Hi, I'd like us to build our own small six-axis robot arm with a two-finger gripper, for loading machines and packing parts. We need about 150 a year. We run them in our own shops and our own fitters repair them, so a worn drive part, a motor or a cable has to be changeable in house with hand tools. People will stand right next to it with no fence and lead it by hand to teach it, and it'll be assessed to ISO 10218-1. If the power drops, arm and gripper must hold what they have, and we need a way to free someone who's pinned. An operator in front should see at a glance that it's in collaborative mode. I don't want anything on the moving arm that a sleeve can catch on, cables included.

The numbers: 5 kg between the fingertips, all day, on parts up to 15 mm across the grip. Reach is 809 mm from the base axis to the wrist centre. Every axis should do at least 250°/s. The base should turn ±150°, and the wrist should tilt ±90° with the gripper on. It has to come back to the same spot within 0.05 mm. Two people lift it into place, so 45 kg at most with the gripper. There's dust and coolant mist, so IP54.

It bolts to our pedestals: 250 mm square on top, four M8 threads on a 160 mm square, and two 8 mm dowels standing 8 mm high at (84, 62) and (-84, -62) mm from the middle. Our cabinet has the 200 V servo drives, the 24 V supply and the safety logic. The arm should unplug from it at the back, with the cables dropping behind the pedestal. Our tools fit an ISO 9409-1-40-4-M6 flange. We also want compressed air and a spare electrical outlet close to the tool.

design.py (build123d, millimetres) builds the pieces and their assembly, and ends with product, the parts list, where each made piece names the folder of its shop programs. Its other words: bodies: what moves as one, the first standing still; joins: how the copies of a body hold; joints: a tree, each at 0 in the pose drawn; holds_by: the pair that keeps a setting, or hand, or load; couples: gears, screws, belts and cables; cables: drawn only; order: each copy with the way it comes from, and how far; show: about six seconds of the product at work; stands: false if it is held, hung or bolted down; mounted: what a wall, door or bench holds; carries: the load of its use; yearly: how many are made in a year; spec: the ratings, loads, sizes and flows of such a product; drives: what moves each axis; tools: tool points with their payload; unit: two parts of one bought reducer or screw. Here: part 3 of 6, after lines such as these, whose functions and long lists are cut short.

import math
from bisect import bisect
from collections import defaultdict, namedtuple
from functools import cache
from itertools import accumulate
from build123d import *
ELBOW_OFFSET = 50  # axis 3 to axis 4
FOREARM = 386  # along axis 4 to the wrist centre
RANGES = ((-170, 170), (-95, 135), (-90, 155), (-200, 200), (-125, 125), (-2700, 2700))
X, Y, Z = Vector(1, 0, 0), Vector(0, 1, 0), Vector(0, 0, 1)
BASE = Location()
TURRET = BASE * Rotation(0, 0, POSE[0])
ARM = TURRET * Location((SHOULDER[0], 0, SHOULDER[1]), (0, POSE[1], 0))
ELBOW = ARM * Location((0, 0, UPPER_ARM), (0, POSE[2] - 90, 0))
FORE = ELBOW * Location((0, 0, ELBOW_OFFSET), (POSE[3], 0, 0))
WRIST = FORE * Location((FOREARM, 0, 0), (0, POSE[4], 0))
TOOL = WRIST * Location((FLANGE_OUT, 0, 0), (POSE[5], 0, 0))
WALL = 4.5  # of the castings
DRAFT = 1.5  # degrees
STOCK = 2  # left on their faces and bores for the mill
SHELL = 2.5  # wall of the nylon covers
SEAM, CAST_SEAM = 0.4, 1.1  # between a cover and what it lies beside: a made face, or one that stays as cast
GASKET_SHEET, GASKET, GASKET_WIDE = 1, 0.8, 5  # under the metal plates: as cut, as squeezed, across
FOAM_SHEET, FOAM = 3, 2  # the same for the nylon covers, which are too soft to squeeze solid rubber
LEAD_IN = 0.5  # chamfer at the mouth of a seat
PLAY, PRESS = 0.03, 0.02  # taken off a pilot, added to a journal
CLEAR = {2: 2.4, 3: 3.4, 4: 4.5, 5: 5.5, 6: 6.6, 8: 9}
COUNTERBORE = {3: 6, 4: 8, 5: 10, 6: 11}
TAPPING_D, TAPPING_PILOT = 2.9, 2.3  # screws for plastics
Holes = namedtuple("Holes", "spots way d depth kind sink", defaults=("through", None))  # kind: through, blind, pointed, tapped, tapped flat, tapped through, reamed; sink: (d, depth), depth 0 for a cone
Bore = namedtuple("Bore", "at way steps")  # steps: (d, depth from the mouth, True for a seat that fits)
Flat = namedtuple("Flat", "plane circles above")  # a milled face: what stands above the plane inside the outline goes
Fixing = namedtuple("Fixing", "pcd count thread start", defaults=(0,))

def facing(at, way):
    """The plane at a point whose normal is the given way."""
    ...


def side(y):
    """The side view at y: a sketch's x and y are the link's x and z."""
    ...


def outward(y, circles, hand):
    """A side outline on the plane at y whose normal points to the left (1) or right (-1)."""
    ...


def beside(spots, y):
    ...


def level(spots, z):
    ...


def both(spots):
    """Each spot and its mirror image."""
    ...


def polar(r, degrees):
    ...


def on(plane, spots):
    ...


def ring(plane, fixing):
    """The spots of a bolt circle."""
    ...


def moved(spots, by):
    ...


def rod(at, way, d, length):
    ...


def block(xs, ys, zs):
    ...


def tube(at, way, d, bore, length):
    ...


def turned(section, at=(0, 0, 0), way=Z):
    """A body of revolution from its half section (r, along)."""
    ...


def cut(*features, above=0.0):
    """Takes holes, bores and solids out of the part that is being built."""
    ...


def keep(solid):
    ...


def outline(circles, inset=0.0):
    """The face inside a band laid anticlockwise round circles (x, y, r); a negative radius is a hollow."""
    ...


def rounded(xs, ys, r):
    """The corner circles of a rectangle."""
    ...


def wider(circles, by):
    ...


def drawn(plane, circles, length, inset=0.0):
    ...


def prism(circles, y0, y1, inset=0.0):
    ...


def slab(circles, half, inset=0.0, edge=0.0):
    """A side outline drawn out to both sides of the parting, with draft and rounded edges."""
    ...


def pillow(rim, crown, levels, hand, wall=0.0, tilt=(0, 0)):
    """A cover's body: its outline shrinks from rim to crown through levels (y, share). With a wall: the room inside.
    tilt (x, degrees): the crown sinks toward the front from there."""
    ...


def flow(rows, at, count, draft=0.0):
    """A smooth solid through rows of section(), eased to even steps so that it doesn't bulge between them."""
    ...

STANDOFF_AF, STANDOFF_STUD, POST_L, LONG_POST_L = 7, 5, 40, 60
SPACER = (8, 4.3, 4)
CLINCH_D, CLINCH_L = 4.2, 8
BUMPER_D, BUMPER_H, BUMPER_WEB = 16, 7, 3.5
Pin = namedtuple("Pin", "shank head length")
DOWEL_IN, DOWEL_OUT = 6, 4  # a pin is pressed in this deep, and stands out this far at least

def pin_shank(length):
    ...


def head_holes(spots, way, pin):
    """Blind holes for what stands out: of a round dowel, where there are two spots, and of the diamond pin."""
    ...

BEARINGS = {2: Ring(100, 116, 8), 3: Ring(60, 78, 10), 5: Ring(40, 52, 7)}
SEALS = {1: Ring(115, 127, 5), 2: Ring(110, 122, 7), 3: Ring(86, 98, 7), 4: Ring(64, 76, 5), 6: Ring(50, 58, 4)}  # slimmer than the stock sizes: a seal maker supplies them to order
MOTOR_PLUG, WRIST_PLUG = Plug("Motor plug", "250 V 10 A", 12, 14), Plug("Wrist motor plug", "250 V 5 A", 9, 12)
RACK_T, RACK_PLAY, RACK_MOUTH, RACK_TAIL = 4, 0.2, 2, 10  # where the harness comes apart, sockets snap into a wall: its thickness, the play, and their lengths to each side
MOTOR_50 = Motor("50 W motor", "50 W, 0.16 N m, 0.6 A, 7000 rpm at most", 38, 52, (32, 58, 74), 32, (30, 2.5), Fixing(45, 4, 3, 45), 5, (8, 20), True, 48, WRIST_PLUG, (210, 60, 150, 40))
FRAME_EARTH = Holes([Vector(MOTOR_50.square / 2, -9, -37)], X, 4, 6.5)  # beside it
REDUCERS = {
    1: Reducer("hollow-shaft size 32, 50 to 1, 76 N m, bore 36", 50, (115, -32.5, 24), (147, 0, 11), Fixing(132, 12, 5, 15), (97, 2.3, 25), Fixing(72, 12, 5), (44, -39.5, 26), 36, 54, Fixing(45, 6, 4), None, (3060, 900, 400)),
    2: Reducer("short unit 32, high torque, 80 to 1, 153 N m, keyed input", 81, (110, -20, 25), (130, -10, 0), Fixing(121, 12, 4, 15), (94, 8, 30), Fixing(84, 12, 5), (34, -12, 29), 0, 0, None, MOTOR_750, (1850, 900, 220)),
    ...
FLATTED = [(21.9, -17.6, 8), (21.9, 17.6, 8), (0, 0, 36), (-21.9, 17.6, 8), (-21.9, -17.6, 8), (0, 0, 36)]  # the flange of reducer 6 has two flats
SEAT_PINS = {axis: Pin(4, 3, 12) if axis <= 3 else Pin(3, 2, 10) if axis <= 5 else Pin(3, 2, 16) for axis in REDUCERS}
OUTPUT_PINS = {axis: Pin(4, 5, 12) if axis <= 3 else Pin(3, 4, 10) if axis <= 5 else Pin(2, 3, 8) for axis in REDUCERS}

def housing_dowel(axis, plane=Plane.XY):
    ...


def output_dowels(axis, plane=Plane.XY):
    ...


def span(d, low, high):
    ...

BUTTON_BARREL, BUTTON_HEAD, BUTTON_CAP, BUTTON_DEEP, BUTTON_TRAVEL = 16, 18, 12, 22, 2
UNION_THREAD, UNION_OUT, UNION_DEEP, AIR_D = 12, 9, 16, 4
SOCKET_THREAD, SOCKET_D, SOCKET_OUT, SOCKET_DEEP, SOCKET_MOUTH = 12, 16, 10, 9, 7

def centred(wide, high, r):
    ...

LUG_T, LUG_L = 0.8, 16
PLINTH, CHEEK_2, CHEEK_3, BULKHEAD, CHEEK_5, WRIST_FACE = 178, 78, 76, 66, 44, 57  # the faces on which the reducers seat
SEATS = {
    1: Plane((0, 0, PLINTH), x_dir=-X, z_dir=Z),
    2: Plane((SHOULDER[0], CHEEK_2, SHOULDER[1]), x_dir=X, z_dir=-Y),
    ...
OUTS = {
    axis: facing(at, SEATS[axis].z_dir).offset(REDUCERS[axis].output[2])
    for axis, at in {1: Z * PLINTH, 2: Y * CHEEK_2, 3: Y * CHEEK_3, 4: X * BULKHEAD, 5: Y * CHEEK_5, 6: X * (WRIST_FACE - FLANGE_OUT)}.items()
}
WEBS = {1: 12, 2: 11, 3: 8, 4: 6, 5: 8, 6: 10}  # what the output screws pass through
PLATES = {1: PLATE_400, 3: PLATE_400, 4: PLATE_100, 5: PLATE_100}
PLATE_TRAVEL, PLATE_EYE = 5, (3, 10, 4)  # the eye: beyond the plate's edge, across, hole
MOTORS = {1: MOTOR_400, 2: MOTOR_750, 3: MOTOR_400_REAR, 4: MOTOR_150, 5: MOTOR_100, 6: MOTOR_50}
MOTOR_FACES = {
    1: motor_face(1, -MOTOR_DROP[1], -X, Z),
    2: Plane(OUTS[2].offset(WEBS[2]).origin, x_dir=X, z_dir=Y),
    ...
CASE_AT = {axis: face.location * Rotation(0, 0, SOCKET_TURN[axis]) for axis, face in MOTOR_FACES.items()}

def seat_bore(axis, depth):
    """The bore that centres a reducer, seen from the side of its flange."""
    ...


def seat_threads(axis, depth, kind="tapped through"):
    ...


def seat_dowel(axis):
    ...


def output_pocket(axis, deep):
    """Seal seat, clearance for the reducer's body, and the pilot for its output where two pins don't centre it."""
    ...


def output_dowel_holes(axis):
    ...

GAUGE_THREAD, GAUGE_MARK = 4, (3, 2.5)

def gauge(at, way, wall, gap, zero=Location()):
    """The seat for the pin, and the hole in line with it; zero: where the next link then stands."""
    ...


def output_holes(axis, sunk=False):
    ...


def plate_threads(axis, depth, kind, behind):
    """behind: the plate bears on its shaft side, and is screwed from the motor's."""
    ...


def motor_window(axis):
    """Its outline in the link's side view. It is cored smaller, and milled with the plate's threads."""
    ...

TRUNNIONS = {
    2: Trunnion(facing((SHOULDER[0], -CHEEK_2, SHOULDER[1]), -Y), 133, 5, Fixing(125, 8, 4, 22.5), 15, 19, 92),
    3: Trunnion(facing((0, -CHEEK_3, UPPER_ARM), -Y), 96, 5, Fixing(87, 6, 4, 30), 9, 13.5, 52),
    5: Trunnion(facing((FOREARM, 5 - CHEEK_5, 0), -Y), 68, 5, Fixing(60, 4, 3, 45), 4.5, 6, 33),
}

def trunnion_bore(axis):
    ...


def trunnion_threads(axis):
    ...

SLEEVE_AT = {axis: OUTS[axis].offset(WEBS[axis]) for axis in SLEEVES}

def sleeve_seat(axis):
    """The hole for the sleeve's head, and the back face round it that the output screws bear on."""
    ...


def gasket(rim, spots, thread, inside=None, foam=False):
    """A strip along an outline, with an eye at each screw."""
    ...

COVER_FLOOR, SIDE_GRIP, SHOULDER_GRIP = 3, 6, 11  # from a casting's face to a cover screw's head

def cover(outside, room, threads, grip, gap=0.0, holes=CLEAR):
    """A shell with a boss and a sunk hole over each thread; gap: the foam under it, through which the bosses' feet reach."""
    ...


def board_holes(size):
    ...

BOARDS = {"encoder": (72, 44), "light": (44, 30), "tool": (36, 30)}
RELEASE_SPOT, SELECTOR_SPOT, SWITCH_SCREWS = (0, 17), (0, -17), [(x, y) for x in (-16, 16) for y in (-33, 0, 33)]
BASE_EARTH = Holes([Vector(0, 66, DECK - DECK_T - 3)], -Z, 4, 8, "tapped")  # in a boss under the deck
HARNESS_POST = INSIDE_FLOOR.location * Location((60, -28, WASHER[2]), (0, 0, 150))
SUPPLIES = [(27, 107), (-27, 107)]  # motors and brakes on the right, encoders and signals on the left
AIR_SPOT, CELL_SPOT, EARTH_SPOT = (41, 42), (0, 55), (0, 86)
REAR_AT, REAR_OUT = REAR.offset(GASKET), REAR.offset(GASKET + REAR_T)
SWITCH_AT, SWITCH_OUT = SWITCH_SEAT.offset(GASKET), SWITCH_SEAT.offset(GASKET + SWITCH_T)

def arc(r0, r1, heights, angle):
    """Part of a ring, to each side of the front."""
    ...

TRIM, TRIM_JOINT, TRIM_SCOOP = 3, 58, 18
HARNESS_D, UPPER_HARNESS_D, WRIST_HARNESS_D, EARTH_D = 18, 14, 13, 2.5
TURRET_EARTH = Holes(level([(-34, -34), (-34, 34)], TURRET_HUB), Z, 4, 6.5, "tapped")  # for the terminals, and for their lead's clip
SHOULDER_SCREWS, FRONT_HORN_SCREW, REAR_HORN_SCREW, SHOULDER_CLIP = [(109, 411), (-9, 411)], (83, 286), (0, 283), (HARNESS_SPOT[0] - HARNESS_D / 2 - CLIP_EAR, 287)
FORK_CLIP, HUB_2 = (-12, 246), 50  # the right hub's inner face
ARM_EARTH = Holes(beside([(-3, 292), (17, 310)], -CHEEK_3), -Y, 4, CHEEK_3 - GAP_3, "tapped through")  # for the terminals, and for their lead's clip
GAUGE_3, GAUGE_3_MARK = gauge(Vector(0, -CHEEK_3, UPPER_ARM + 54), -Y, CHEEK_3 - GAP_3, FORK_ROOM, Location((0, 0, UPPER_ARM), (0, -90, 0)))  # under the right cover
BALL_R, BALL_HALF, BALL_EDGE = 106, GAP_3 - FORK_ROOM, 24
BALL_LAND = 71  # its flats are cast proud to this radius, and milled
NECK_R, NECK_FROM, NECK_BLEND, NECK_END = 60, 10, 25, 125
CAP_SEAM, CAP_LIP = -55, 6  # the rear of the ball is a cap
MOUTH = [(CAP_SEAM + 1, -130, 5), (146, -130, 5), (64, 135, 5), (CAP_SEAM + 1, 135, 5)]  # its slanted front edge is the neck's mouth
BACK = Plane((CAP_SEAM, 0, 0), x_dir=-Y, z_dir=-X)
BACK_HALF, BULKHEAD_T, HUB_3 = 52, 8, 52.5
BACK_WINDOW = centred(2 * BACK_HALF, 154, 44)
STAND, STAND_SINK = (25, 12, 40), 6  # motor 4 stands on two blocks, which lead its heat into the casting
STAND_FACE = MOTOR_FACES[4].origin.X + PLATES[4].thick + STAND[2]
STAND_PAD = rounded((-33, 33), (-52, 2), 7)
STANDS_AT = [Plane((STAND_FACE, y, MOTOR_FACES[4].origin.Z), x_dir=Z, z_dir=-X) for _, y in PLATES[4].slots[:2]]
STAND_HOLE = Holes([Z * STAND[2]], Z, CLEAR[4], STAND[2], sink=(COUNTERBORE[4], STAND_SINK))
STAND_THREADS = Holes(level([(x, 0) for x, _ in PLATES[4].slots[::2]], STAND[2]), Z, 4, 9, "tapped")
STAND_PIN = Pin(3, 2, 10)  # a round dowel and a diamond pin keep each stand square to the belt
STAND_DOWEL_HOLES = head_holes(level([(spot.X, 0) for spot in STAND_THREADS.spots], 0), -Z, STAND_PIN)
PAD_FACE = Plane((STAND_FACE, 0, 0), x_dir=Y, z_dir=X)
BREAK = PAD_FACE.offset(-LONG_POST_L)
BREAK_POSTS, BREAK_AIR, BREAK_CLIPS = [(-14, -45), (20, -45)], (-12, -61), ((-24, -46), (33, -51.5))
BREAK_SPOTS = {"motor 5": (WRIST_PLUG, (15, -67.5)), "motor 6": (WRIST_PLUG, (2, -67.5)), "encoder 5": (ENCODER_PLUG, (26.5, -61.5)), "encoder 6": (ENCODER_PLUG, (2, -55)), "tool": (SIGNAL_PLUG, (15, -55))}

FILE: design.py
BREAK_OUTLINE = [(*BREAK_POSTS[0], 6), (*BREAK_AIR, 10), *((*BREAK_SPOTS[key][1], 8.5) for key in ("motor 6", "motor 5", "encoder 5")), (*BREAK_CLIPS[1], 5.5), (*BREAK_POSTS[1], 6), (1, -38, -9)]
BREAK_TAP = Holes(level(BREAK_CLIPS[1:], RACK_T), Z, 4, RACK_T, "tapped through")
NECK_RING, NECK_FIXING, NECK_SEAT, NECK_GRIP = 2.5, Fixing(2 * NECK_R - WALL, 7, 2, 90), 5, 1.8  # a ring trims the mouth


def on_mouth(y, z):
    """A point of the neck's mouth, which the draft sets back toward the sides."""
    (x0, z0, r), (x1, z1, _) = MOUTH[1:3]
    lean = math.atan2(x0 - x1, z1 - z0)
    return Vector(x0 - (z - z0) * math.tan(lean) + (r - abs(y) * math.tan(math.radians(DRAFT))) / math.cos(lean), y, z)


POCKET_3 = output_pocket(3, BALL_HALF - OUTS[3].origin.Y)
CAP_SCREWS = [(s * y, z) for y, z in ((30, 79), (57.5, -22)) for s in (1, -1)]
CAP_THREADS = Holes(on(BACK, CAP_SCREWS), -X, 3, CAP_LIP + 1.5, "tapped")
PAD_THREADS = Holes([at.origin for at in STANDS_AT], -X, 4, STAND_SINK + 1, "tapped")
PAD_DOWELS = Holes([at.from_local_coords(hole.spots[0]) for at in STANDS_AT for hole in STAND_DOWEL_HOLES], -X, STAND_PIN.shank, DOWEL_IN + LEAD_IN, "reamed")
BREAK_THREADS = Holes(on(PAD_FACE, [*BREAK_POSTS, BREAK_CLIPS[0]]), -X, 4, STAND_SINK + 1, "tapped")
FULCRUM = Holes(on(PAD_FACE, [(0, MOTOR_FACES[4].origin.Z - PLATES[4].size[0] / 2 - PLATE_EYE[0])]), -X, PLATE_EYE[2], 4, "pointed")  # for the rod that tensions belt 4
NECK_THREADS = Holes([on_mouth(spot.Y, spot.Z) for spot in ring(facing(Z * ELBOW_OFFSET, X), NECK_FIXING)], X, NECK_FIXING.thread, 5, "tapped")
ELBOW_EARTH = Holes(on(PAD_FACE, [(9, -46)]), -X, 4, 5.5, "tapped")
ZERO_X = 87  # a screw on each side closes a seat for axis 4's gauge pin
ZERO_SCREWS = {hand: Holes([Vector(ZERO_X, hand * NECK_R, ELBOW_OFFSET)], Y * hand, 3, WALL + 2, "tapped through", (COUNTERBORE[3], 0.3)) for hand in (1, -1)}
ELBOW_FLATS = {hand: Flat(*outward(hand * BALL_HALF, [(0, 0, BALL_LAND + 0.3)], hand), STOCK + 1) for hand in (1, -1)}
ELBOW_SIDES = {1: [POCKET_3, output_holes(3), output_dowel_holes(3), ZERO_SCREWS[1]]}
ELBOW_SIDES[-1] = [Bore(-Y * BALL_HALF, -Y, [(BEARINGS[3].d + PLAY, BALL_HALF - HUB_3, True)]), output_holes(3, True), GAUGE_3_MARK, ZERO_SCREWS[-1]]
ELBOW_FRONT = [Bore(Vector(NECK_END, 0, ELBOW_OFFSET), X, [(2 * (NECK_R - WALL), NECK_END - BULKHEAD, False)]), seat_bore(4, BULKHEAD_T + STOCK), seat_threads(4, BULKHEAD_T + STOCK), seat_dowel(4)]
ELBOW_BEHIND = [Flat(BACK, centred(220, 260, 30), 6), CAP_THREADS, Flat(BACK.offset(CAP_SEAM - STAND_FACE), rounded((-34.5, 34.5), (-57, 12), 12), STOCK + 1), PAD_THREADS, PAD_DOWELS, BREAK_THREADS, FULCRUM, ELBOW_EARTH]


@cache
def ball(wall=0.0, neck=True):
    with BuildPart() as part:
        with BuildSketch() as half:
            Circle(BALL_R - wall)
            Rectangle(BALL_R + 1, 2 * (BALL_HALF - wall), align=(Align.MIN, Align.CENTER), mode=Mode.INTERSECT)
            fillet(half.vertices().filter_by(lambda v: 1 < v.X < BALL_R - wall - 1), BALL_EDGE - wall)
        add(Solid.revolve(half.face().rotate(Axis.Y, 150), 360, Axis.Y))
        if neck:
            r, axis = NECK_R - wall, Axis((0, 0, ELBOW_OFFSET), X)
            with BuildSketch(Plane.XY.offset(ELBOW_OFFSET)) as hump:
                with Locations((NECK_FROM, 0)):
                    Circle(r)
                    Rectangle(NECK_END, r, align=Align.MIN)
                Rectangle(4 * BALL_R, BALL_R, align=(Align.CENTER, Align.MIN), mode=Mode.INTERSECT)
            add(Solid.revolve(hump.sketch.face().rotate(axis, -90), 360, axis))
            fillet(part.edges().filter_by(GeomType.BSPLINE), NECK_BLEND + wall)
    return part.part


@cache
def elbow_shape():
    with BuildPart() as elbow:
        add(ball())
        add([turned([(0, -1), (BALL_LAND, -1), (BALL_LAND, 0), (BALL_LAND - STOCK, STOCK), (0, STOCK)], Y * hand * BALL_HALF, Y * hand) for hand in (1, -1)])
        keep(slab(MOUTH, BALL_HALF + 5))
    return elbow.part


@cache
def elbow_room():
    web, neck = OUTS[3].origin.Y - WEBS[3], Vector(0, 0, ELBOW_OFFSET)
    with BuildPart() as room:
        add(ball(WALL))
        cut(rod(neck + X * (BULKHEAD - BULKHEAD_T), X, 2 * NECK_R, 100), block((-BALL_R, CAP_SEAM + CAP_LIP), (-99, 99), (-120, 120)))
        cut(drawn(BACK.offset(CAP_SEAM - STAND_FACE + STOCK), STAND_PAD, -12), rod(-Y * HUB_3, -Y, BEARINGS[3].d + 12, 20))
        cut(turned([(0, web), (41, web), (49, web + 10), (49, 53), (54, 56), (54, BALL_HALF), (0, BALL_HALF)], way=Y))
        add([drawn(BACK.offset(-CAP_LIP), BACK_WINDOW, CAP_LIP + 6), rod((0, 0, 0), -Y, BEARINGS[3].d - 2 * STOCK, BALL_HALF + STOCK)])
        add([rod(neck + X * 40, X, REDUCERS[4].body[0] - 2 * STOCK, 40), rod(neck + X * (BULKHEAD + STOCK), X, 2 * (NECK_R - WALL) - 3, NECK_END - BULKHEAD)])
        add([rod((0, 0, 0), Y, 36, BALL_HALF), rod(Y * (BALL_HALF + STOCK), -Y, REDUCERS[3].body[0] + 2 - 2 * STOCK, POCKET_3.steps[1][1])])
    return room.part


@cache
def make_elbow():
    with BuildPart() as elbow:
        add(elbow_shape())
        cut(elbow_room(), *ELBOW_FLATS.values(), *ELBOW_FRONT, *ELBOW_BEHIND)
        cut(*ELBOW_SIDES[1], *ELBOW_SIDES[-1], NECK_THREADS, above=2)
    return elbow.part


@cache
def make_motor_stand():
    with BuildPart() as stand:
        with BuildSketch():
            Rectangle(*STAND[:2])
        extrude(amount=STAND[2])
        cut(STAND_HOLE, STAND_THREADS, *STAND_DOWEL_HOLES)
    return stand.part


@cache
def make_plug_plate():
    holes = [([spot], plug.d + RACK_PLAY) for plug, spot in BREAK_SPOTS.values()] + [([BREAK_AIR], UNION_THREAD + 0.3), (BREAK_POSTS, CLEAR[4])]
    with BuildPart() as plate:
        with BuildSketch():
            add(outline(BREAK_OUTLINE))
            for spots, d in holes:
                with Locations(spots):
                    Circle(d / 2, mode=Mode.SUBTRACT)
        extrude(amount=RACK_T)
        cut(BREAK_TAP)
    return plate.part


def make_neck_ring():
    with BuildPart() as trim:
        add(tube(Z * ELBOW_OFFSET, X, 2 * NECK_R, 2 * (NECK_R - WALL), NECK_END))
        keep(slab(MOUTH, BALL_HALF + 5, -NECK_RING))
        cut(slab(MOUTH, BALL_HALF + 5), Holes(moved(NECK_THREADS.spots, X * 5), X, CLEAR[NECK_FIXING.thread], 7, sink=(NECK_SEAT, 5 - NECK_GRIP)))
    return trim.part


@cache
def make_elbow_cap():
    behind, flange, spigot = block((-2 * BALL_R, CAP_SEAM - FOAM), (-99, 99), (-120, 120)), BACK.offset(FOAM), FOAM + 3
    with BuildPart() as cap:
        add(cover(ball(0, False) & behind, ball(SHELL, False), CAP_THREADS, FOAM + COVER_FLOOR, FOAM))
        add(drawn(flange, [(0, 0, BALL_R)], SHELL) & ball(1, False))  # a flange, with a spigot that enters the window
        add(drawn(flange, BACK_WINDOW, -spigot, CAST_SEAM))
        cut(drawn(flange.offset(-spigot), BACK_WINDOW, spigot + SHELL, CAST_SEAM + 2), Holes(on(flange.offset(SHELL), CAP_SCREWS), -X, CLEAR[3], SHELL))
    return cap.part


def make_elbow_gasket():
    return gasket(wider(BACK_WINDOW, BALL_HALF - BACK_HALF), CAP_SCREWS, 3, BACK_WINDOW, foam=True)


# ================================================================ forearm
FORE_ROOT, FORE_ROOT_R, FORE_NOSE, FORE_SKIRT = 68, 54, 48, 77.5
FORE_ROWS = [(FORE_ROOT - 6, FORE_ROOT_R, FORE_ROOT_R, 2), (112, FORE_ROOT_R, FORE_ROOT_R, 2), (150, 56, 55, 2.7), (190, 60, 57, 3.7), (240, 62, 58, 4.5), (310, 62, 58, 4.5), (350, 62, 55, 4.5)]  # x, half width, half height, fullness
GAP_5, CROTCH_5, THROAT, SEAT_T = 34.5, 298, 321, 6

SIDE_RIM = [(FOREARM, 0, 46), (290, -200, 253), (200, 20, 30), (158, 32, 8), (215, 0, 68), (158, -32, 8), (200, -20, 30), (290, 200, 253)]
SIDE_CROWN = [(FOREARM, 0, 36), (290, -200, 240), (212, 14, 24), (182, 22, 6), (225, 0, 52), (182, -22, 6), (212, -14, 24), (290, 200, 240)]
SIDE_SEAT = [(FOREARM + 80, 80, 10), (240, 80, 10), *[(x, z, r + 1) for x, z, r in SIDE_RIM[3:6]], (240, -80, 10), (FOREARM + 80, -80, 10)]
SIDE_LEVELS = [(CHEEK_5 + FOAM, 0), (53, 0.05), (61, 0.24), (67, 0.58), (70, 1)]
SIDE_TILTS = {-1: (215, 3.3), 1: (0, 0)}  # the right cover sinks toward the wrist
SIDE_SCREWS = {-1: [*both([(163, 33), (215, 44)]), (292, 47), (315, -46), (371, 41), (417, -25)], 1: [*both([(163, 33), (232, 45), (300, 47), (364, 42)]), (429.5, 0)]}
SCALLOP = (11, 10)  # the screws along the right cover's edges sit in notches that open to the rim: half their length, and how far out
PANEL_X, PANEL_T, PANEL_HALF = 240, 3, 33  # the scoop's rear wall carries the connector panel
SCOOP = [(PANEL_X - FOAM, 48.5, 35), (298, 48.5, 33), (336, 56, 29), (372, 64, 24)]  # x, floor, half width
PANEL = Plane((PANEL_X, -59.5, 0), x_dir=Z, z_dir=X)
PANEL_SOCKETS, PANEL_SCREWS, PANEL_OUTLINE = [(12, 0), (-15, 0)], [(28, 2), (-2.5, 2), (-28, 2)], rounded((-PANEL_HALF, PANEL_HALF), (-10.5, 9.5), 6)
TOP = Plane.XY.offset(55)  # the recess for the top hatch
HATCH, HATCH_HOLE, HATCH_T = rounded((190, 290), (-27, 27), 6), rounded((199, 281), (-17.5, 17.5), 6), 3
HATCH_SCREWS, ENABLE_SPOT, OUTLET_SPOT, TOOL_BOARD_SPOT = both([(195, 22), (240, 22), (285, 22)]), (268, 0), (209, 0), (237, 0)
MOTOR_5_WINDOW, CABLE_WINDOW_5, KEY_HOLE = motor_window(5), rounded((163, 288), (-30, 30), 16), 48
CABLE_GROOVE = Flat(side(7 - CHEEK_5), [(270, -31, 5), (334, -31, 5)], 8)  # motor 6's leads pass under the scoop here
GAUGE_5, GAUGE_5_MARK = gauge(Vector(FOREARM + 38, -CHEEK_5, 0), -Y, CHEEK_5 - GAP_5, 1.5, Location((FOREARM, 0, 0)))  # under the right cover
ZERO_MARKS = {hand: Holes([Vector(ZERO_X, hand * FORE_ROOT_R, 0)], Y * hand, 2, GAUGE_MARK[1], "blind") for hand in (1, -1)}
FORE_EARTH = Holes(beside([(188, 37)], -CHEEK_5), -Y, 4, SEAT_T, "tapped through")
CARTRIDGE_THREADS = Holes(beside(both([(343, 7)]), -CHEEK_5), -Y, 3, 6, "tapped")
FORE_CLIP = Holes(beside([(256, -22)], CHEEK_5), Y, 4, SEAT_T, "tapped through")  # the clip stands on the inside of the left wall
FORK_CUT = Flat(Plane.XY.offset(-70), rounded((THROAT - 12, FOREARM + 70), (-GAP_5, GAP_5), 10), 140)  # the cheeks' inner faces are milled

SIDE_THREADS = {hand: Holes(beside(spots, hand * CHEEK_5), Y * hand, 3, 7, "tapped") for hand, spots in SIDE_SCREWS.items()}
POCKET_4 = output_pocket(4, OUTS[4].origin.X - FORE_SKIRT)
PLATE_5_THREADS = plate_threads(5, SEAT_T, "tapped through", False)
HATCH_THREADS = Holes(on(TOP, HATCH_SCREWS), Z, 3, 6, "tapped through")
THROAT_THREADS = Holes([Vector(CROTCH_5, 0, z) for z in (42, -42)], X, 4, SEAT_T, "tapped through")
FORE_SIDES = {hand: [Flat(*outward(hand * CHEEK_5, SIDE_SEAT, hand), 20), SIDE_THREADS[hand]] for hand in (1, -1)}
FORE_SIDES[1] += [seat_bore(5, CHEEK_5 - GAP_5), seat_threads(5, CHEEK_5 - GAP_5), seat_dowel(5), PLATE_5_THREADS, FORE_CLIP, Flat(*outward(CHEEK_5 - SEAT_T - 1, MOTOR_5_WINDOW, 1), SEAT_T + 1)]
FORE_SIDES[-1] += [Bore(Vector(FOREARM, -CHEEK_5, 0), -Y, [(TRUNNIONS[5].flange + 1, TRUNNIONS[5].thick, False)]), trunnion_bore(5), trunnion_threads(5), CABLE_GROOVE, CARTRIDGE_THREADS, FORE_EARTH, GAUGE_5]
FORE_BEHIND = [Flat(facing(X * FORE_ROOT, -X), [(0, 0, 90)], 6), Bore(X * FORE_ROOT, -X, [(2 * FORE_ROOT_R - 10, FORE_SKIRT - FORE_ROOT, False)]), POCKET_4, *sleeve_seat(4), output_holes(4), output_dowel_holes(4)]
FORE_ABOVE = [Flat(TOP, wider(HATCH, SEAM), 5), Flat(TOP.offset(-7), HATCH_HOLE, 7), HATCH_THREADS]


@cache
def fore_loft(wall=0.0):
    rows = [(x, high - wall, wide - wall, n) for x, wide, high, n in FORE_ROWS]
    _, _, wide, n = rows[-1]
    rows += [(FOREARM + FORE_NOSE * math.sin(t), FORE_NOSE * math.cos(t) - wall, wide, n) for t in map(math.radians, (10, 28, 46, 64, 82)[: 1 if wall else 5])]
    return flow([(x, -high, high, -wide, wide, n, n, 0) for x, high, wide, n in rows], Plane.XZ, 20 if wall else 32, 0.8 * DRAFT)


def wrist_slot(inset=0.0):
    return drawn(Plane.XY.offset(-70), rounded((CROTCH_5 - inset, FOREARM + 70), (-GAP_5, GAP_5), 3), 140, inset)


@cache
def fore_shape():
    with BuildPart() as fore:
        add(fore_loft())
        keep(slab(rounded((FORE_ROOT - 2 * STOCK, 500), (-99, 99), 5), 70))
        for hand in (1, -1):
            plane, circles = outward(hand * (CHEEK_5 + STOCK), SIDE_SEAT, hand)
            extrude(plane * outline(circles, STOCK), amount=20, taper=-DRAFT, mode=Mode.SUBTRACT)
    return fore.part


@cache
def fore_room():
    floor, inner = SLEEVE_AT[4].origin.X + STOCK, CHEEK_5 - SEAT_T
    with BuildPart() as room:
        add(fore_loft(WALL))
        keep(block((floor, CROTCH_5 - SEAT_T), (-70, 70), (-70, 70)))
        cut([prism(SIDE_SEAT, hand * inner, hand * 70, -WALL) for hand in (1, -1)], drawn(TOP.offset(-6), HATCH, 20, -4))
        add([prism(MOTOR_5_WINDOW, 0, CHEEK_5 + STOCK, STOCK), prism(CABLE_WINDOW_5, 0, -CHEEK_5 - STOCK), rod(X * 280, X, KEY_HOLE, 30)])
        skirt, seal = FORE_ROOT_R - 5 - STOCK, REDUCERS[4].body[0] / 2 - 1
        steps = [(skirt, FORE_ROOT - 6), (skirt, FORE_SKIRT - STOCK), (seal, FORE_SKIRT - STOCK), (seal, OUTS[4].origin.X - 3), (13, OUTS[4].origin.X - 3), (13, floor)]
        add(turned([(0, FORE_ROOT - 6), *steps, (0, floor)], way=X))
        add(wrist_slot().cut(*[block((THROAT, FOREARM + 70), (hand * (GAP_5 - STOCK), hand * GAP_5), (-70, 70)) for hand in (1, -1)]))
        for hand, d in ((1, REDUCERS[5].body[0]), (-1, BEARINGS[5].d + 1)):
            add(rod(X * FOREARM, Y * hand, d - 2 * STOCK, CHEEK_5 + STOCK))
    return room.part


@cache
def make_forearm():
    with BuildPart() as fore:
        add(fore_shape())
        cut(fore_room(), FORK_CUT, *FORE_SIDES[1], *FORE_SIDES[-1], *FORE_BEHIND, *FORE_ABOVE, THROAT_THREADS)
        cut(*ZERO_MARKS.values(), above=1)
    return fore.part


def scoop(wall=0.0):
    sections = []
    for k, (x, floor, half) in enumerate(SCOOP):
        circles = [(-floor - 6, half - 6, 6), (-floor - 40, half + 4, 6), (-floor - 40, -half - 4, 6), (-floor - 6, 6 - half, 6)]
        sections.append((Plane.YZ.offset(x - wall * (k == 0)) * outline(circles, -wall)).outer_wire())
    return Solid.make_loft(sections, ruled=True)


# Three flat leads cross axis 5: motor 6's, its encoder's and the wrist's earth. They stand on edge between the trunnion's flange and this cap, and are wound
# together like a clock spring. A block is moulded on each end: one lies in the cap, one in a spool that turns with the wrist. Their 295 mm make 1.5 turns
# against the wall and 2.9 on the spool, and are laid with 2.2 at the axis's zero: 250 degrees of stroke each way, where the stops allow 128.
CARTRIDGE_Y, CARTRIDGE_WALL, CARTRIDGE_EARS, EAR_GRIP = 53.5, 1.5, both([(353, 18)]), 3.5
RIBBON, RIBBON_PITCH, RIBBON_SLIT = (7, 0.4), 0.45, 1.8  # wide and thick
COIL_R, COIL_TURNS = (14.7, 31.5), 2  # the middle lead at each block; whole turns between them
SPOOL_R, SPOOL_STEM, SPOOL_RIM, SPOOL_FLOOR = 14, 9, 17, 2
SPOOL_DRUM, SPOOL_TOP = (y - MOTOR_50.square / 2 for y in (CHEEK_5, CARTRIDGE_Y - CARTRIDGE_WALL - SEAM))  # above the side of motor 6
INNER_ANCHOR, ANCHOR_GRIP, ANCHOR_TAIL, ANCHOR_PLAY = ((-4.5, 15.6), 8), 4, 11, 0.15  # along and across the spool; under its screw; where its tails leave
OUTER_ANCHOR, ANCHOR_MOUTH = ((347, 361), 13), 10.6  # along and across the forearm; the gap for its round tails
EAR_PILOTS = Holes(beside(CARTRIDGE_EARS, -CARTRIDGE_Y), -Y, TAPPING_PILOT, CARTRIDGE_Y - CHEEK_5)
PANEL_PILOTS, PANEL_FOOT = Holes(on(PANEL, PANEL_SCREWS), X, TAPPING_PILOT, 9), 5.5


def scallops(wall=0.0):
    long, out = SCALLOP
    notches = [[(x, z, COUNTERBORE[3] / 2 + 1), *((x - s * long, z + math.copysign(out, z), 1) for s in (-math.copysign(1, z), math.copysign(1, z)))] for x, z in SIDE_SCREWS[-1][2:-1]]
    return [prism(circles, wall - CHEEK_5 - SIDE_GRIP, -80, -wall) for circles in notches]


@cache
def make_side_cover(hand):
    outside, room = (pillow(SIDE_RIM, SIDE_CROWN, SIDE_LEVELS, hand, wall, SIDE_TILTS[hand]) for wall in (0, SHELL))
    if hand > 0:
        ear = rod(SIDE_THREADS[hand].spots[-1] + Y * FOAM, Y, COUNTERBORE[3] + 2, SIDE_GRIP - FOAM)  # the reducer keeps this screw near the rim
        return cover(outside + ear, room, SIDE_THREADS[hand], SIDE_GRIP, FOAM)
    bosses = [rod(spot, -Y, 10, 20) for spot in EAR_PILOTS.spots] + [rod(spot, -X, 7, PANEL_PILOTS.depth) for spot in PANEL_PILOTS.spots]
    with BuildPart() as part:
        add(cover(outside.cut(scoop(), *scallops()), room.cut(scoop(SHELL), *scallops(SHELL), *bosses), SIDE_THREADS[hand], SIDE_GRIP, FOAM))
        add([rod(spot, -X, PANEL_FOOT, FOAM + 1) for spot in PANEL_PILOTS.spots])
        cut(Holes(moved(EAR_PILOTS.spots, -Y * 20), -Y, CLEAR[3], 20, sink=(COUNTERBORE[3] + 0.4, 20 - EAR_GRIP)))
        cut(PANEL_PILOTS, Holes(on(PANEL, PANEL_SOCKETS), X, SOCKET_THREAD + 1, SOCKET_DEEP))
    return part.part


def make_side_gasket(hand):
    return gasket(SIDE_RIM, SIDE_SCREWS[hand], 3, foam=True)


def make_panel_gasket():
    with BuildPart() as seal:
        with BuildSketch():
            add(outline(PANEL_OUTLINE))
            for spots, d in ((PANEL_SOCKETS, SOCKET_THREAD + 1), (PANEL_SCREWS, PANEL_FOOT + SEAM)):
                with Locations(spots):
                    Circle(d / 2, mode=Mode.SUBTRACT)
        extrude(amount=FOAM_SHEET)
    return seal.part


PANEL_TAPS = Holes(level(PANEL_SOCKETS, PANEL_T), Z, SOCKET_THREAD, PANEL_T, "tapped through")


@cache
def make_connector_panel():
    with BuildPart() as panel:
        extrude(outline(PANEL_OUTLINE), amount=PANEL_T, dir=Z)
        cut(PANEL_TAPS, Holes(level(PANEL_SCREWS, PANEL_T), Z, CLEAR[3], PANEL_T))
    return panel.part


def over_cheek(xs, across, high):
    """A block on the right cheek, in line with the bottom of the coil."""
    return block(xs, (-CHEEK_5, -CHEEK_5 - high), (-COIL_R[1] - across / 2, -COIL_R[1] + across / 2))


def make_cartridge():
    """It is screwed to the cheek once the leads are wound, and the cover's two middle screws go into its ears."""
    middle, d, high = Vector(FOREARM, -CHEEK_5, 0), TRUNNIONS[5].flange, CARTRIDGE_Y - CHEEK_5
    ((rear, front), across), room, z = OUTER_ANCHOR, high - CARTRIDGE_WALL, -COIL_R[1]
    with BuildPart() as cap:
        add(rod(middle, -Y, d, high))
        add([prism([(x, z, 4), ((x + FOREARM) / 2, z / 2, 4)], -CHEEK_5, -CARTRIDGE_Y) for x, z in CARTRIDGE_EARS])
        add(prism(rounded((339, 360), (-11, 11), 4), -CHEEK_5, -CHEEK_5 - COVER_FLOOR))
        add([over_cheek((rear - 2, front + 2), across + 4, high), block((front, FOREARM), (-CHEEK_5, -CARTRIDGE_Y), (-d / 2, 0))])
        cut(rod(middle, -Y, d - 2 * CARTRIDGE_WALL, room), over_cheek((rear - ANCHOR_PLAY, front + ANCHOR_PLAY), across + 2 * ANCHOR_PLAY, room))
        cut(over_cheek((rear - 2, rear), ANCHOR_MOUTH, room), over_cheek((front, FOREARM), RIBBON_SLIT, room), over_cheek((FOREARM - 14, FOREARM), RIBBON_SLIT, room).moved(Location(Z * RIBBON_SLIT)))
        cut(EAR_PILOTS, Holes(moved(CARTRIDGE_THREADS.spots, -Y * COVER_FLOOR), -Y, CLEAR[3], COVER_FLOOR))
    return cap.part


def make_outer_anchor():
    with BuildPart() as anchor:
        add(over_cheek(*OUTER_ANCHOR, CARTRIDGE_Y - CHEEK_5 - CARTRIDGE_WALL - ANCHOR_PLAY))
    return anchor.part


def on_spool(xs, across):
    return block(xs, (-across / 2, across / 2), (SPOOL_DRUM, SPOOL_TOP))


def make_spool():
    """It stands on the side of motor 6; a fin between the two plugs keeps it from turning. Its rim closes the trunnion's bore under the coil."""
    ((rear, front), across), stem, floor, top = INNER_ANCHOR, SPOOL_STEM / 2, SPOOL_DRUM - SPOOL_FLOOR, SPOOL_TOP
    with BuildPart() as spool:
        add(turned([(0, 0), (stem, 0), (stem, floor - 2), (stem + 2, floor), (SPOOL_RIM - SPOOL_FLOOR, floor), (SPOOL_RIM, SPOOL_DRUM), (SPOOL_R, SPOOL_DRUM), (SPOOL_R, top), (0, top)]))
        add(block((-11, 0), (-1.8, 1.8), (0, WRIST_PLUG.length)))
        cut(on_spool((rear - ANCHOR_PLAY, SPOOL_RIM), across + 2 * ANCHOR_PLAY), Holes([Z * SPOOL_DRUM], Z, CLEAR[3], SPOOL_DRUM))
        cut(block((ANCHOR_TAIL - RIBBON[0] / 2, SPOOL_RIM), (-RIBBON_SLIT / 2 - 1, RIBBON_SLIT / 2 + 1), (floor, SPOOL_DRUM)))  # the tails slip in here
    return spool.part


def make_inner_anchor():
    """The spool's screw clamps it in its slot."""
    with BuildPart() as anchor:
        add(on_spool(*INNER_ANCHOR))
        cut(span(CLEAR[3], 0, 2 * SPOOL_DRUM), span(COUNTERBORE[3], SPOOL_DRUM + ANCHOR_GRIP, 2 * SPOOL_DRUM))
    return anchor.part


HATCH_AT, HATCH_OUT = TOP.offset(GASKET), TOP.offset(GASKET + HATCH_T)
TOOL_BOARD_AT = HATCH_OUT.location * Location((*TOOL_BOARD_SPOT, -CLINCH_L), (180, 0, 0))
HATCH_CLINCHES = [(TOOL_BOARD_SPOT[0] + x, y) for x, y in board_holes(BOARDS["tool"])]
HATCH_CLINCH_HOLES = Holes(level(HATCH_CLINCHES, HATCH_T), Z, CLINCH_D, HATCH_T, "reamed through")


@cache
def make_top_hatch():
    with BuildPart() as hatch:
        with BuildSketch():
            add(outline(HATCH))
            for spots, d in ((HATCH_SCREWS, CLEAR[3]), ([ENABLE_SPOT], BUTTON_BARREL + 0.3), ([OUTLET_SPOT], UNION_THREAD + 0.3)):
                with Locations(spots):
                    Circle(d / 2, mode=Mode.SUBTRACT)
        extrude(amount=HATCH_T)
        cut(HATCH_CLINCH_HOLES)
    return hatch.part


def make_hatch_gasket():
    return gasket(HATCH, HATCH_SCREWS, 3)


BLOCK_T, BLOCK_FOOT, BLOCK_TOP = 20, 6, 54  # the stop block of axis 5, which also backs the two lips
LIP_X, LIP_GRIP = 315, 2  # their screws lie under the skin


@cache
def make_throat_cover():
    """Closes the hole for the long key, and carries the forearm's skin on toward the wrist."""
    with BuildPart() as part:
        add(fore_loft() & block((CROTCH_5, THROAT), (-70, 70), (-70, 70)))
        keep(wrist_slot(CAST_SEAM))
        cut(fore_loft(TRIM) & block((CROTCH_5 + TRIM, FOREARM), (-70, 70), (-70, 70)))
        for up in (1, -1):
            add(block((CROTCH_5 + 1, THROAT), (-BLOCK_T / 2, BLOCK_T / 2), (up * BLOCK_TOP, up * (BLOCK_TOP + 2))))
            cut(Holes([Vector(LIP_X, 0, up * (BLOCK_TOP + 6))], Z * up, CLEAR[3], 6, sink=(COUNTERBORE[3], 6 - LIP_GRIP)))
        cut(Holes(moved(THROAT_THREADS.spots, X * TRIM), X, CLEAR[4], TRIM))
    return part.part


# ================================================================ wrist
WRIST_HALF, DRUM_R, NOSE_X, NOSE_END, NOSE_R, HOOD_EDGE = 33, 43, 50, 74, 38, 5
HOOD = [(0, 0, DRUM_R), (70, -30, 6), (70, 30, 6)]
WRIST_PLATE = [(0, 0, 32), (31, -36, -12), (52, -20, 4), (52, 20, 4), (31, 36, -12)]  # the white side between the hoods
WRIST_TOP, WRIST_DISC, DISC_BACK, WRIST_HUB = 24, 35.8, 3, 25.5
DISC_ROOM = 0.7  # round the reducer's flange, so that nose and hoods clear the cast disc under it
WRIST_WINDOW = rounded((-60, MOTOR_FACES[6].origin.X), (-WRIST_HUB, OUTS[5].origin.Y - WEBS[5]), 3)

HOOD_THREADS = {up: Holes(level(both([(43, 26)]), up * WRIST_TOP), Z * up, 3, 6, "tapped") for up in (1, -1)}
WRIST_SIDES = {hand: [Flat(*outward(hand * WRIST_HALF, rounded((-60, NOSE_X + 12), (-60, 60), 10), hand), 5)] for hand in (1, -1)}
WRIST_SIDES[1] += [output_pocket(5, WRIST_HALF - OUTS[5].origin.Y), output_holes(5), output_dowel_holes(5)]
WRIST_SIDES[-1] += [Bore(-Y * WRIST_HALF, -Y, [(BEARINGS[5].d + PLAY, WRIST_HALF - WRIST_HUB, True)]), output_holes(5, True), GAUGE_5_MARK]
WRIST_FRONT = [Flat(SEATS[6], [(0, 0, 60)], 5), seat_bore(6, -REDUCERS[6].body[1] + 1), seat_threads(6, 6, "tapped"), seat_dowel(6)]


@cache
def wrist_shape():
    sides = outline(rounded((-50, NOSE_X - CAST_SEAM), (-WRIST_HALF - 2.5, WRIST_HALF + 2.5), 2)) - outline(WRIST_WINDOW)
    front = outline(rounded((NOSE_X - DISC_BACK, WRIST_FACE + 2.5), (-29.7, 29.7), 2))
    with BuildPart() as wrist:
        for plan, body in ((sides, prism(WRIST_PLATE, -40, 40)), (front, rod((0, 0, 0), X, 2 * WRIST_DISC, NOSE_END))):
            with BuildPart():
                extrude(plan, amount=45, dir=Z, taper=DRAFT)
                mirror(about=Plane.XY)
                keep(body)
    return wrist.part


@cache
def make_wrist_body():
    with BuildPart() as wrist:
        add(wrist_shape())
        cut(*WRIST_FRONT, *HOOD_THREADS.values(), *WRIST_SIDES[1])
        cut(*WRIST_SIDES[-1], above=1)
    return wrist.part


def hood_body(wall):
    with BuildPart() as part:
        add(prism(HOOD, wall - WRIST_HALF, WRIST_HALF - wall, wall))
        fillet(part.edges().filter_by(lambda e: abs((e @ 0.5).Y) > 1), HOOD_EDGE - wall)
        keep(block((-50, NOSE_X - SEAM - wall), (-40, 40), (CAST_SEAM / 2 - wall, 50)))
    return part.part


@cache
def make_wrist_hood():
    with BuildPart() as hood:
        add(cover(hood_body(0), hood_body(2), HOOD_THREADS[1], COVER_FLOOR))
        cut(prism(WRIST_PLATE, -40, 40, -CAST_SEAM) - block((30, 60), (-30, 30), (WRIST_TOP, 50)), drawn(NOSE_AT, FLATTED, -DISC_BACK - DISC_ROOM, -DISC_ROOM))
        cut(rod(X * (MOTOR_FACES[6].origin.X - 4), X, REDUCERS[6].body[0] + 1, 20))
    return hood.part


NOSE_AT = SEATS[6].offset(NOSE_X - WRIST_FACE)
NOSE_L, NOSE_SHOULDER, NOSE_GRIP = NOSE_END - NOSE_X, WRIST_FACE - NOSE_X + REDUCERS[6].flange[2], 5
NOSE_HOLES = Holes(ring(Plane.XY.offset(NOSE_L), REDUCERS[6].fixing), Z, CLEAR[3], NOSE_L - NOSE_SHOULDER, sink=(COUNTERBORE[3], NOSE_L - NOSE_SHOULDER - NOSE_GRIP))
# The seat's pin passes through the reducer's flange into the ring; its open hole and the flange's pin hole take the gauge that zeroes axis 6
NOSE_DOWEL_HOLE = Holes(housing_dowel(6, Plane.XY.offset(NOSE_L)), Z, SEAT_PINS[6].head, NOSE_L - NOSE_SHOULDER, "reamed through")
NOSE_POCKET = Flat(Plane((0, 0, NOSE_SHOULDER), x_dir=X, z_dir=-Z), wider(FLATTED, DISC_ROOM), NOSE_SHOULDER)
NOSE_FLATS = [block((s * WRIST_HALF, s * 2 * NOSE_R), (-NOSE_R, NOSE_R), (0, NOSE_L)) for s in (1, -1)]  # it swings between the cheeks
SEAL_6_AT = NOSE_AT.location * Location((0, 0, NOSE_L), (180, 0, 0))


def nose_section():
    body, seal, floor = REDUCERS[6].body[0] / 2 + 0.05, SEALS[6].d / 2, NOSE_L - SEALS[6].width
    return [(NOSE_R, 0), (NOSE_R, NOSE_L - 1), (NOSE_R - 1, NOSE_L), (seal + 0.3, NOSE_L), (seal, NOSE_L - 0.3), (seal, floor), (body, floor), (body, 1.5), (body + 1.5, 0)]


def make_nose_ring():
    with BuildPart() as nose:
        add(turned(nose_section()))
        cut(NOSE_POCKET, NOSE_FLATS, NOSE_HOLES, NOSE_DOWEL_HOLE)
    return nose.part


# The side of the nose ring meets a bumper flat, 3 degrees past each end of axis 5's range. Their block is drawn in the forearm's side view
BLOCK_AT, BLOCK_FACE = side(BLOCK_T / 2).location, CROTCH_5 + TRIM + BLOCK_FOOT
NOSE_WAY = Vector(polar(1, RANGES[4][1] + 3))
BUMPER_WAY = NOSE_WAY.cross(Z)
BUMPER_SEAT = X * FOREARM + NOSE_WAY * (NOSE_X + NOSE_END) / 2 - BUMPER_WAY * (NOSE_R + BUMPER_H)
BLOCK_HORN = [(THROAT - 1, BLOCK_TOP), (THROAT - 1, BLOCK_TOP - 1), (LIP_X - 0.5, 46.5), (BLOCK_FACE, 46.5)]  # the nose ring passes under it
BLOCK_HOLES = Holes([Vector(BLOCK_FACE, spot.Z, BLOCK_T / 2) for spot in THROAT_THREADS.spots], X, CLEAR[4], BLOCK_FOOT)
BUMPER_THREADS = [Holes([Vector(BUMPER_SEAT.X, up * BUMPER_SEAT.Y, BLOCK_T / 2)], Vector(BUMPER_WAY.X, up * BUMPER_WAY.Y), 4, 6, "tapped") for up in (1, -1)]
LIP_THREADS = [Holes([Vector(LIP_X, up * BLOCK_TOP, BLOCK_T / 2)], Y * up, 3, 8, "tapped through") for up in (1, -1)]


def block_outline():
    seat = [BUMPER_SEAT + NOSE_WAY * along for along in ((BLOCK_FACE - BUMPER_SEAT.X) / NOSE_WAY.X, -BUMPER_D / 2 - 1)]
    half = [(CROTCH_5 + TRIM, BLOCK_TOP), *BLOCK_HORN, *((spot.X, spot.Y) for spot in seat)]
    return Face(Wire.make_polygon([(x, -z) for x, z in half] + half[::-1]))


def make_stop_block():
    with BuildPart() as part:
        extrude(block_outline(), amount=BLOCK_T, dir=Z)
        cut(BLOCK_HOLES, *BUMPER_THREADS, *LIP_THREADS)
    return part.part


# The tool flange is ISO 9409-1-40-4-M6. Its face lies on z = 0, like the adapter's.
FLANGE_AT = facing((0, 0, 0), X)
FLANGE_D, FLANGE_T, FLANGE_RECESS, FLANGE_PILOT = 50, WEBS[6], (25, 6), 1.5
FLANGE_FIXING, TOOL_PIN = Fixing(40, 4, 6, 45), Pin(5, 6, 12)
FLANGE_THREADS = Holes(ring(Plane.XY, FLANGE_FIXING), Z, 6, 7.5, "tapped flat")
FLANGE_PIN_HOLE = head_holes([Y * FLANGE_FIXING.pcd / 2], Z, TOOL_PIN)[0]
TOOL_PIN_AT = Plane(FLANGE_PIN_HOLE.spots[0] + Z * pin_shank(TOOL_PIN.length), x_dir=-Y, z_dir=-Z).location  # a diamond pin in the adapter, which gives way toward its spigot
FLANGE_HOLES = Holes(ring(Plane.XY, REDUCERS[6].out_fixing), Z, CLEAR[3], FLANGE_T, sink=output_holes(6, True).sink)  # sunk between the threads, so that the recess is free for a tool's spigot
FLANGE_DOWEL_HOLE = Holes(output_dowels(6), Z, OUTPUT_PINS[6].shank, FLANGE_T, "reamed through")


def flange_section():
    r, recess, deep, pilot, low = (FLANGE_D - PLAY) / 2, FLANGE_RECESS[0] / 2, -FLANGE_RECESS[1], REDUCERS[6].output[0] / 2, -FLANGE_T - FLANGE_PILOT
    return [(r - LEAD_IN, low), (r, low + LEAD_IN), (r, -LEAD_IN), (r - LEAD_IN, 0), (recess + LEAD_IN, 0), (recess, -LEAD_IN), (recess, deep), (5, deep), (5, -FLANGE_T), (pilot, -FLANGE_T), (pilot, low + LEAD_IN), (pilot + LEAD_IN, low)]


def make_tool_flange():
    with BuildPart() as flange:
        add(turned(flange_section()))
        cut(FLANGE_THREADS, FLANGE_PIN_HOLE, FLANGE_HOLES, FLANGE_DOWEL_HOLE)
    return flange.part


# ================================================================ gripper: a bought unit on a made adapter, with made fingers
ADAPTER_D, ADAPTER_T, ADAPTER_SPIGOT = 66, 13, 2.5
ADAPTER_HOLES = Holes(ring(Plane.XY.offset(ADAPTER_T), FLANGE_FIXING), Z, CLEAR[6], ADAPTER_T, sink=(COUNTERBORE[6], 6.5))
GRIP_SCREWS, GRIP_FOOT_R = (9, 27), 5.5  # to each side of the axis; the metal round each
ADAPTER_THREADS = Holes(level(both([(s * GRIP_SCREWS[0], GRIP_SCREWS[1]) for s in (1, -1)]), ADAPTER_T), Z, 4, ADAPTER_T, "tapped through")
ADAPTER_PIN_HOLE = Holes(moved(FLANGE_PIN_HOLE.spots, Z * ADAPTER_T), Z, TOOL_PIN.shank, ADAPTER_T, "reamed through")
GRIP_R, GRIP_RING, GRIP_END, GRIP_HALF, GRIP_HIGH, GRIP_SEAT = 44, (34, 44), 135, 32, 21, 30
GRIP_HOLES = Holes(on(FLANGE_AT.offset(GRIP_RING[1] - ADAPTER_T), ADAPTER_THREADS.spots), X, CLEAR[4], GRIP_RING[1], sink=(COUNTERBORE[4] - 0.4, GRIP_RING[1] - GRIP_SEAT))
LAMP_X, LAMP_ANGLE, LAMP_TURNS = (37, 41), 28, (45, 135, 225, 315)
GRIP_PLUG = Plane((7, *polar(GRIP_R + 3, 150)), x_dir=X, z_dir=(0, *polar(1, 60)))  # its lead leaves along the housing
JAW_SLOT, JAW_Y, JAW_TANG, JAW_STROKE = (117, 8), (9, 21), 152, (-3, 7)  # the guide begins here, and is twice this high
PINION_D, RACK_WIDE = 8, 6
JAW_RAIL = ((124, 131), 11)  # the jaws run in a T-slot: its x and half height
BODY_HOLES, BODY_SLOT, GUARD_HOLES = both([(48, 6.5)]), [(127, 0, 1.3), (129.5, 0, 1.3)], both([(80.5, 2.8)])
HAND_RELEASE, HAND_TRAVEL, HAND_AT = (15.8, 6), 2, Vector(80, 0, GRIP_HIGH - 2)  # the brake's push release: across and long; its top lies below the body's upper side
FINGER = [(GRIP_END + 0.5, 28, 13), (160, 23, 11.5), (186, 13, 9)]  # x, outer face, half height
FINGER_FACE, FINGER_TIP, PAD = 5, 2, (24, 16, 2)
FINGER_THREAD = Holes([Vector(143, JAW_Y[1], 0)], Y, 4, 8)
PAD_AT = Plane((FINGER[-1][0] - FINGER_TIP - PAD[0] / 2, FINGER_FACE, 0), x_dir=X, z_dir=-Y).location


def adapter_section():
    r, spigot = (ADAPTER_D - 0.1) / 2, (FLANGE_RECESS[0] - PLAY) / 2
    return [(spigot - LEAD_IN, -ADAPTER_SPIGOT), (spigot, LEAD_IN - ADAPTER_SPIGOT), (spigot, 0), (r, 0), (r, ADAPTER_T - LEAD_IN), (r - LEAD_IN, ADAPTER_T), (8, ADAPTER_T), (8, -ADAPTER_SPIGOT)]


def make_adapter():
    with BuildPart() as adapter:
        add(turned(adapter_section()))
        cut(ADAPTER_HOLES, ADAPTER_THREADS, ADAPTER_PIN_HOLE)
    return adapter.part


def gripper_foot():
    """The aluminium body reaches through the nylon housing to the adapter, so that its screws clamp only metal."""
    return drawn(FLANGE_AT.offset(ADAPTER_T), centred(*(2 * (half + GRIP_FOOT_R) for half in GRIP_SCREWS), GRIP_FOOT_R), GRIP_RING[0] - ADAPTER_T)


def make_gripper_housing():
    with BuildPart() as housing:
        add(turned([(ADAPTER_D / 2, 0), (GRIP_R - 5, 0), (GRIP_R - 1.5, 2), (GRIP_R, 8), (GRIP_R, GRIP_RING[0]), (0, GRIP_RING[0]), (0, ADAPTER_T), (ADAPTER_D / 2, ADAPTER_T)], way=X))
        cut(gripper_foot(), make_gripper_plug())
    return housing.part


@cache
def make_gripper_plug():
    with BuildPart() as plug:
        add(drawn(GRIP_PLUG.offset(-5), rounded((-5, 5), (-5, 9), 4), 12))
    return plug.part


@cache
def make_gripper_lamp():
    with BuildPart() as lamp:
        add(arc(GRIP_R - 2, GRIP_R + 0.2, LAMP_X, LAMP_ANGLE))
    return lamp.part


LAMPS_AT = [FLANGE_AT.location * Rotation(0, 0, turn) for turn in LAMP_TURNS]


def gripper_nose(grow, start, end):
    return drawn(Plane.YZ.offset(start), centred(2 * GRIP_HALF, 2 * GRIP_HIGH, 5), end - start, -grow)


def jaw_rail(way, play=0.0):
    (start, end), half = JAW_RAIL
    return block((start - play, end + play), way, (-half - play, half + play))


def release_well():
    """The hole for the push release, through the guard and into the body."""
    d, length = HAND_RELEASE
    return rod(HAND_AT + Z * 5, -Z, d + 0.2, 5 + length + HAND_TRAVEL)


def make_gripper_release():
    with BuildPart() as cap:
        add(rod(HAND_AT, -Z, *HAND_RELEASE))
    return cap.part


def make_gripper_body():
    with BuildPart() as body:
        add(gripper_nose(0, GRIP_RING[1], GRIP_END))
        fillet(body.faces().sort_by(Axis.X)[-1].edges(), 4)
        add(turned([(0, GRIP_RING[0]), (GRIP_R, GRIP_RING[0]), (GRIP_R, GRIP_RING[1] - 2), (GRIP_R - 2, GRIP_RING[1]), (0, GRIP_RING[1])], way=X))
        add(gripper_foot())
        cut(GRIP_HOLES, [at * make_gripper_lamp() for at in LAMPS_AT], rod(X * JAW_SLOT[0], -X, PINION_D, 2 * RACK_WIDE + 0.05), release_well())
        way = (-JAW_Y[1] - JAW_STROKE[1], JAW_Y[1] + JAW_STROKE[1])
        cut(block((JAW_SLOT[0], GRIP_END), way, (-JAW_SLOT[1] - 0.05, JAW_SLOT[1] + 0.05)), jaw_rail(way, 0.05))
        for s in (1, -1):
            cut(Holes(beside(BODY_HOLES, s * GRIP_HALF), Y * s, 3, 3, "blind"), drawn(Plane.XY.offset(s * GRIP_HIGH), BODY_SLOT, -2 * s))
    return body.part


def make_gripper_guard():
    with BuildPart() as guard:
        add(gripper_nose(1, GRIP_RING[1] + 6, GRIP_END - 9))
        cut(gripper_nose(0, 0, GRIP_END), block((110, GRIP_END), (-40, 40), (1 - GRIP_HIGH, GRIP_HIGH - 1)))
        cut([prism(circles, -40, 40) for circles in ([(30, 0, 7), (70, 0, 6)], [(66, 15, 3), (125, 13, 6)], [(66, -15, 3), (125, -13, 6)])])
        cut(Holes(beside(GUARD_HOLES, 40), Y, 2.4, 80), release_well())
    return guard.part


def jaw_block(play=0.0):
    return block((JAW_SLOT[0] + RACK_WIDE + 0.3, JAW_TANG + play), (JAW_Y[0] - play, JAW_Y[1]), (-JAW_SLOT[1] - play, JAW_SLOT[1] + play))


@cache
def make_gripper_jaw():
    with BuildPart() as jaw:
        rack = (PINION_D / 2, JAW_SLOT[1])
        add([jaw_block(), jaw_rail(JAW_Y), block((JAW_SLOT[0] + 0.05, JAW_SLOT[0] + RACK_WIDE), (-JAW_Y[0], JAW_Y[1]), rack), block((JAW_SLOT[0] + 1, GRIP_END), JAW_Y, rack)])
        cut(FINGER_THREAD)
    return jaw.part


def make_gripper_pinion():
    with BuildPart() as pinion:
        add(rod(X * (JAW_SLOT[0] + RACK_WIDE), -X, PINION_D - 0.1, 3 * RACK_WIDE))
    return pinion.part


@cache
def make_finger():
    with BuildPart() as finger:
        loft([Plane.YZ.offset(x) * outline(rounded((FINGER_FACE, outer), (-half, half), 2.5)) for x, outer, half in FINGER])
        fillet(finger.faces().sort_by(Axis.X)[-1].edges(), FINGER_TIP)
        cut(jaw_block(0.2), Holes(moved(FINGER_THREAD.spots, Y * 10), Y, CLEAR[4], 10, sink=(COUNTERBORE[4], 10 - COVER_FLOOR)))
    return finger.part


@cache
def make_finger_pad():
    with BuildPart() as pad:
        with BuildSketch():
            RectangleRounded(*PAD[:2], 4)
        extrude(amount=PAD[2])
    return pad.part


# ================================================================ order of assembly
LINKS = {"base": BASE, "turret": TURRET, "arm": ARM, "elbow": ELBOW, "forearm": FORE, "wrist": WRIST, "flange": TOOL}
CHAIN = list(LINKS)  # axis n joins link n - 1 and link n
MOTOR_LINK = {axis: CHAIN[axis - 1] for axis in MOTORS} | {2: "arm"}
CASTINGS = dict(zip(CHAIN, ("Base-1", "Turret-1", "Upper arm-1", "Elbow-1", "Forearm-1", "Wrist body-1")))

BODIES, PLACES, FASTENERS, DIAMOND_PINS, JOINS = defaultdict(list), defaultdict(list), {}, {}, []  # PLACES: the copies of each small part

CLIP_POST = SPACER[2]
# Each link clamps the harness in a clip: the place of its screw, the post under it, and its size
Clamp = namedtuple("Clamp", "link at post d")
CLAMPS = {
    "base": Clamp("base", HARNESS_POST, POST_L, HARNESS_D),
    "turret": Clamp("turret", facing(beside([SHOULDER_CLIP], -CHEEK_2)[0], -Y).location, CLIP_POST, HARNESS_D),
    "arm": Clamp("arm", Plane(beside([FORK_CLIP], -CHEEK_3)[0], x_dir=-X, z_dir=-Y).location, 0, HARNESS_D),
    "before the break": Clamp("elbow", Plane(BREAK_THREADS.spots[-1], x_dir=-Z, z_dir=-X).location, CLIP_POST, UPPER_HARNESS_D),
    "after the break": Clamp("elbow", Plane(BREAK.offset(-RACK_T).from_local_coords(BREAK_CLIPS[1]), x_dir=Z.rotate(Axis.X, 60), z_dir=-X).location, LONG_POST_L, WRIST_HARNESS_D),
    "forearm": Clamp("forearm", Plane(FORE_CLIP.spots[0] - Y * SEAT_T, x_dir=-Z, z_dir=-Y).location, CLIP_POST, WRIST_HARNESS_D),
    "turret earth": Clamp("turret", Plane(TURRET_EARTH.spots[1], x_dir=Y - X, z_dir=Z).location, 0, EARTH_D),
    "arm earth": Clamp("arm", Plane(ARM_EARTH.spots[1], x_dir=X, z_dir=-Y).location, 0, EARTH_D),
}
RELEASE_AT, ENABLE_AT = SWITCH_OUT.location * Location(RELEASE_SPOT), HATCH_OUT.location * Location(ENABLE_SPOT)
SELECTOR_AT, CELL_AT = SWITCH_AT.location * Location(SELECTOR_SPOT), REAR_OUT.location * Location(CELL_SPOT)
JOINER_AT = BREAK.location * Location(BREAK_AIR)
INLET_AT, OUTLET_AT = REAR_OUT.location * Location(AIR_SPOT), HATCH_OUT.location * Location(OUTLET_SPOT)
SUPPLIES_AT = [REAR_OUT.location * Location(spot) for spot in SUPPLIES]
SOCKETS_AT = [PANEL.location * Location((*spot, PANEL_T)) for spot in PANEL_SOCKETS]
SPOOL_AT = facing(-Y * MOTOR_50.square / 2, -Y).location
# Each earth lead has its own terminals. They lie on bare metal, that of the lead that goes on over that of the lead that comes; x is the way of the lead
WRIST_EARTH = FRAME_EARTH._replace(spots=on(Plane(CASE_AT[6]), FRAME_EARTH.spots), way=-Y)
EARTH_STUD = Holes(on(REAR_AT, [EARTH_SPOT]), X, 4, 0)
EARTHS = {
    "stud": (EARTH_STUD, 2 * Z - Y, 2 * Z + Y),
    "base": (BASE_EARTH, -X, X),
    "turret": (TURRET_EARTH, Y - X, X - Y),
    "arm": (ARM_EARTH, -X - 2 * Z, X),
    "elbow": (ELBOW_EARTH, -3 * Z - 2 * Y, 2 * Y - 3 * Z),
    "forearm": (FORE_EARTH, -X - Z, X),
    "wrist": (WRIST_EARTH, 2 * X - 3 * Z),
}
EARTHS_AT = {name: [Plane(thread.spots[0], x_dir=way, z_dir=thread.way).offset(k * LUG_T) for k, way in enumerate(ways)] for name, (thread, *ways) in EARTHS.items()}
JAWS_AT = {"left jaw": Location(), "right jaw": Rotation(180, 0, 0)}
OVER_CROTCH = Vector(-60, 0, 42)  # the way to the back of the elbow, past the upper arm


def world(link, point):
    return [round(v, 4) for v in Plane(LINKS[link]).from_local_coords(Vector(point))]


def heading(link, way):
    plane = Plane(LINKS[link])
    return [round(v, 6) for v in plane.from_local_coords(Vector(way).normalized()) - plane.origin]
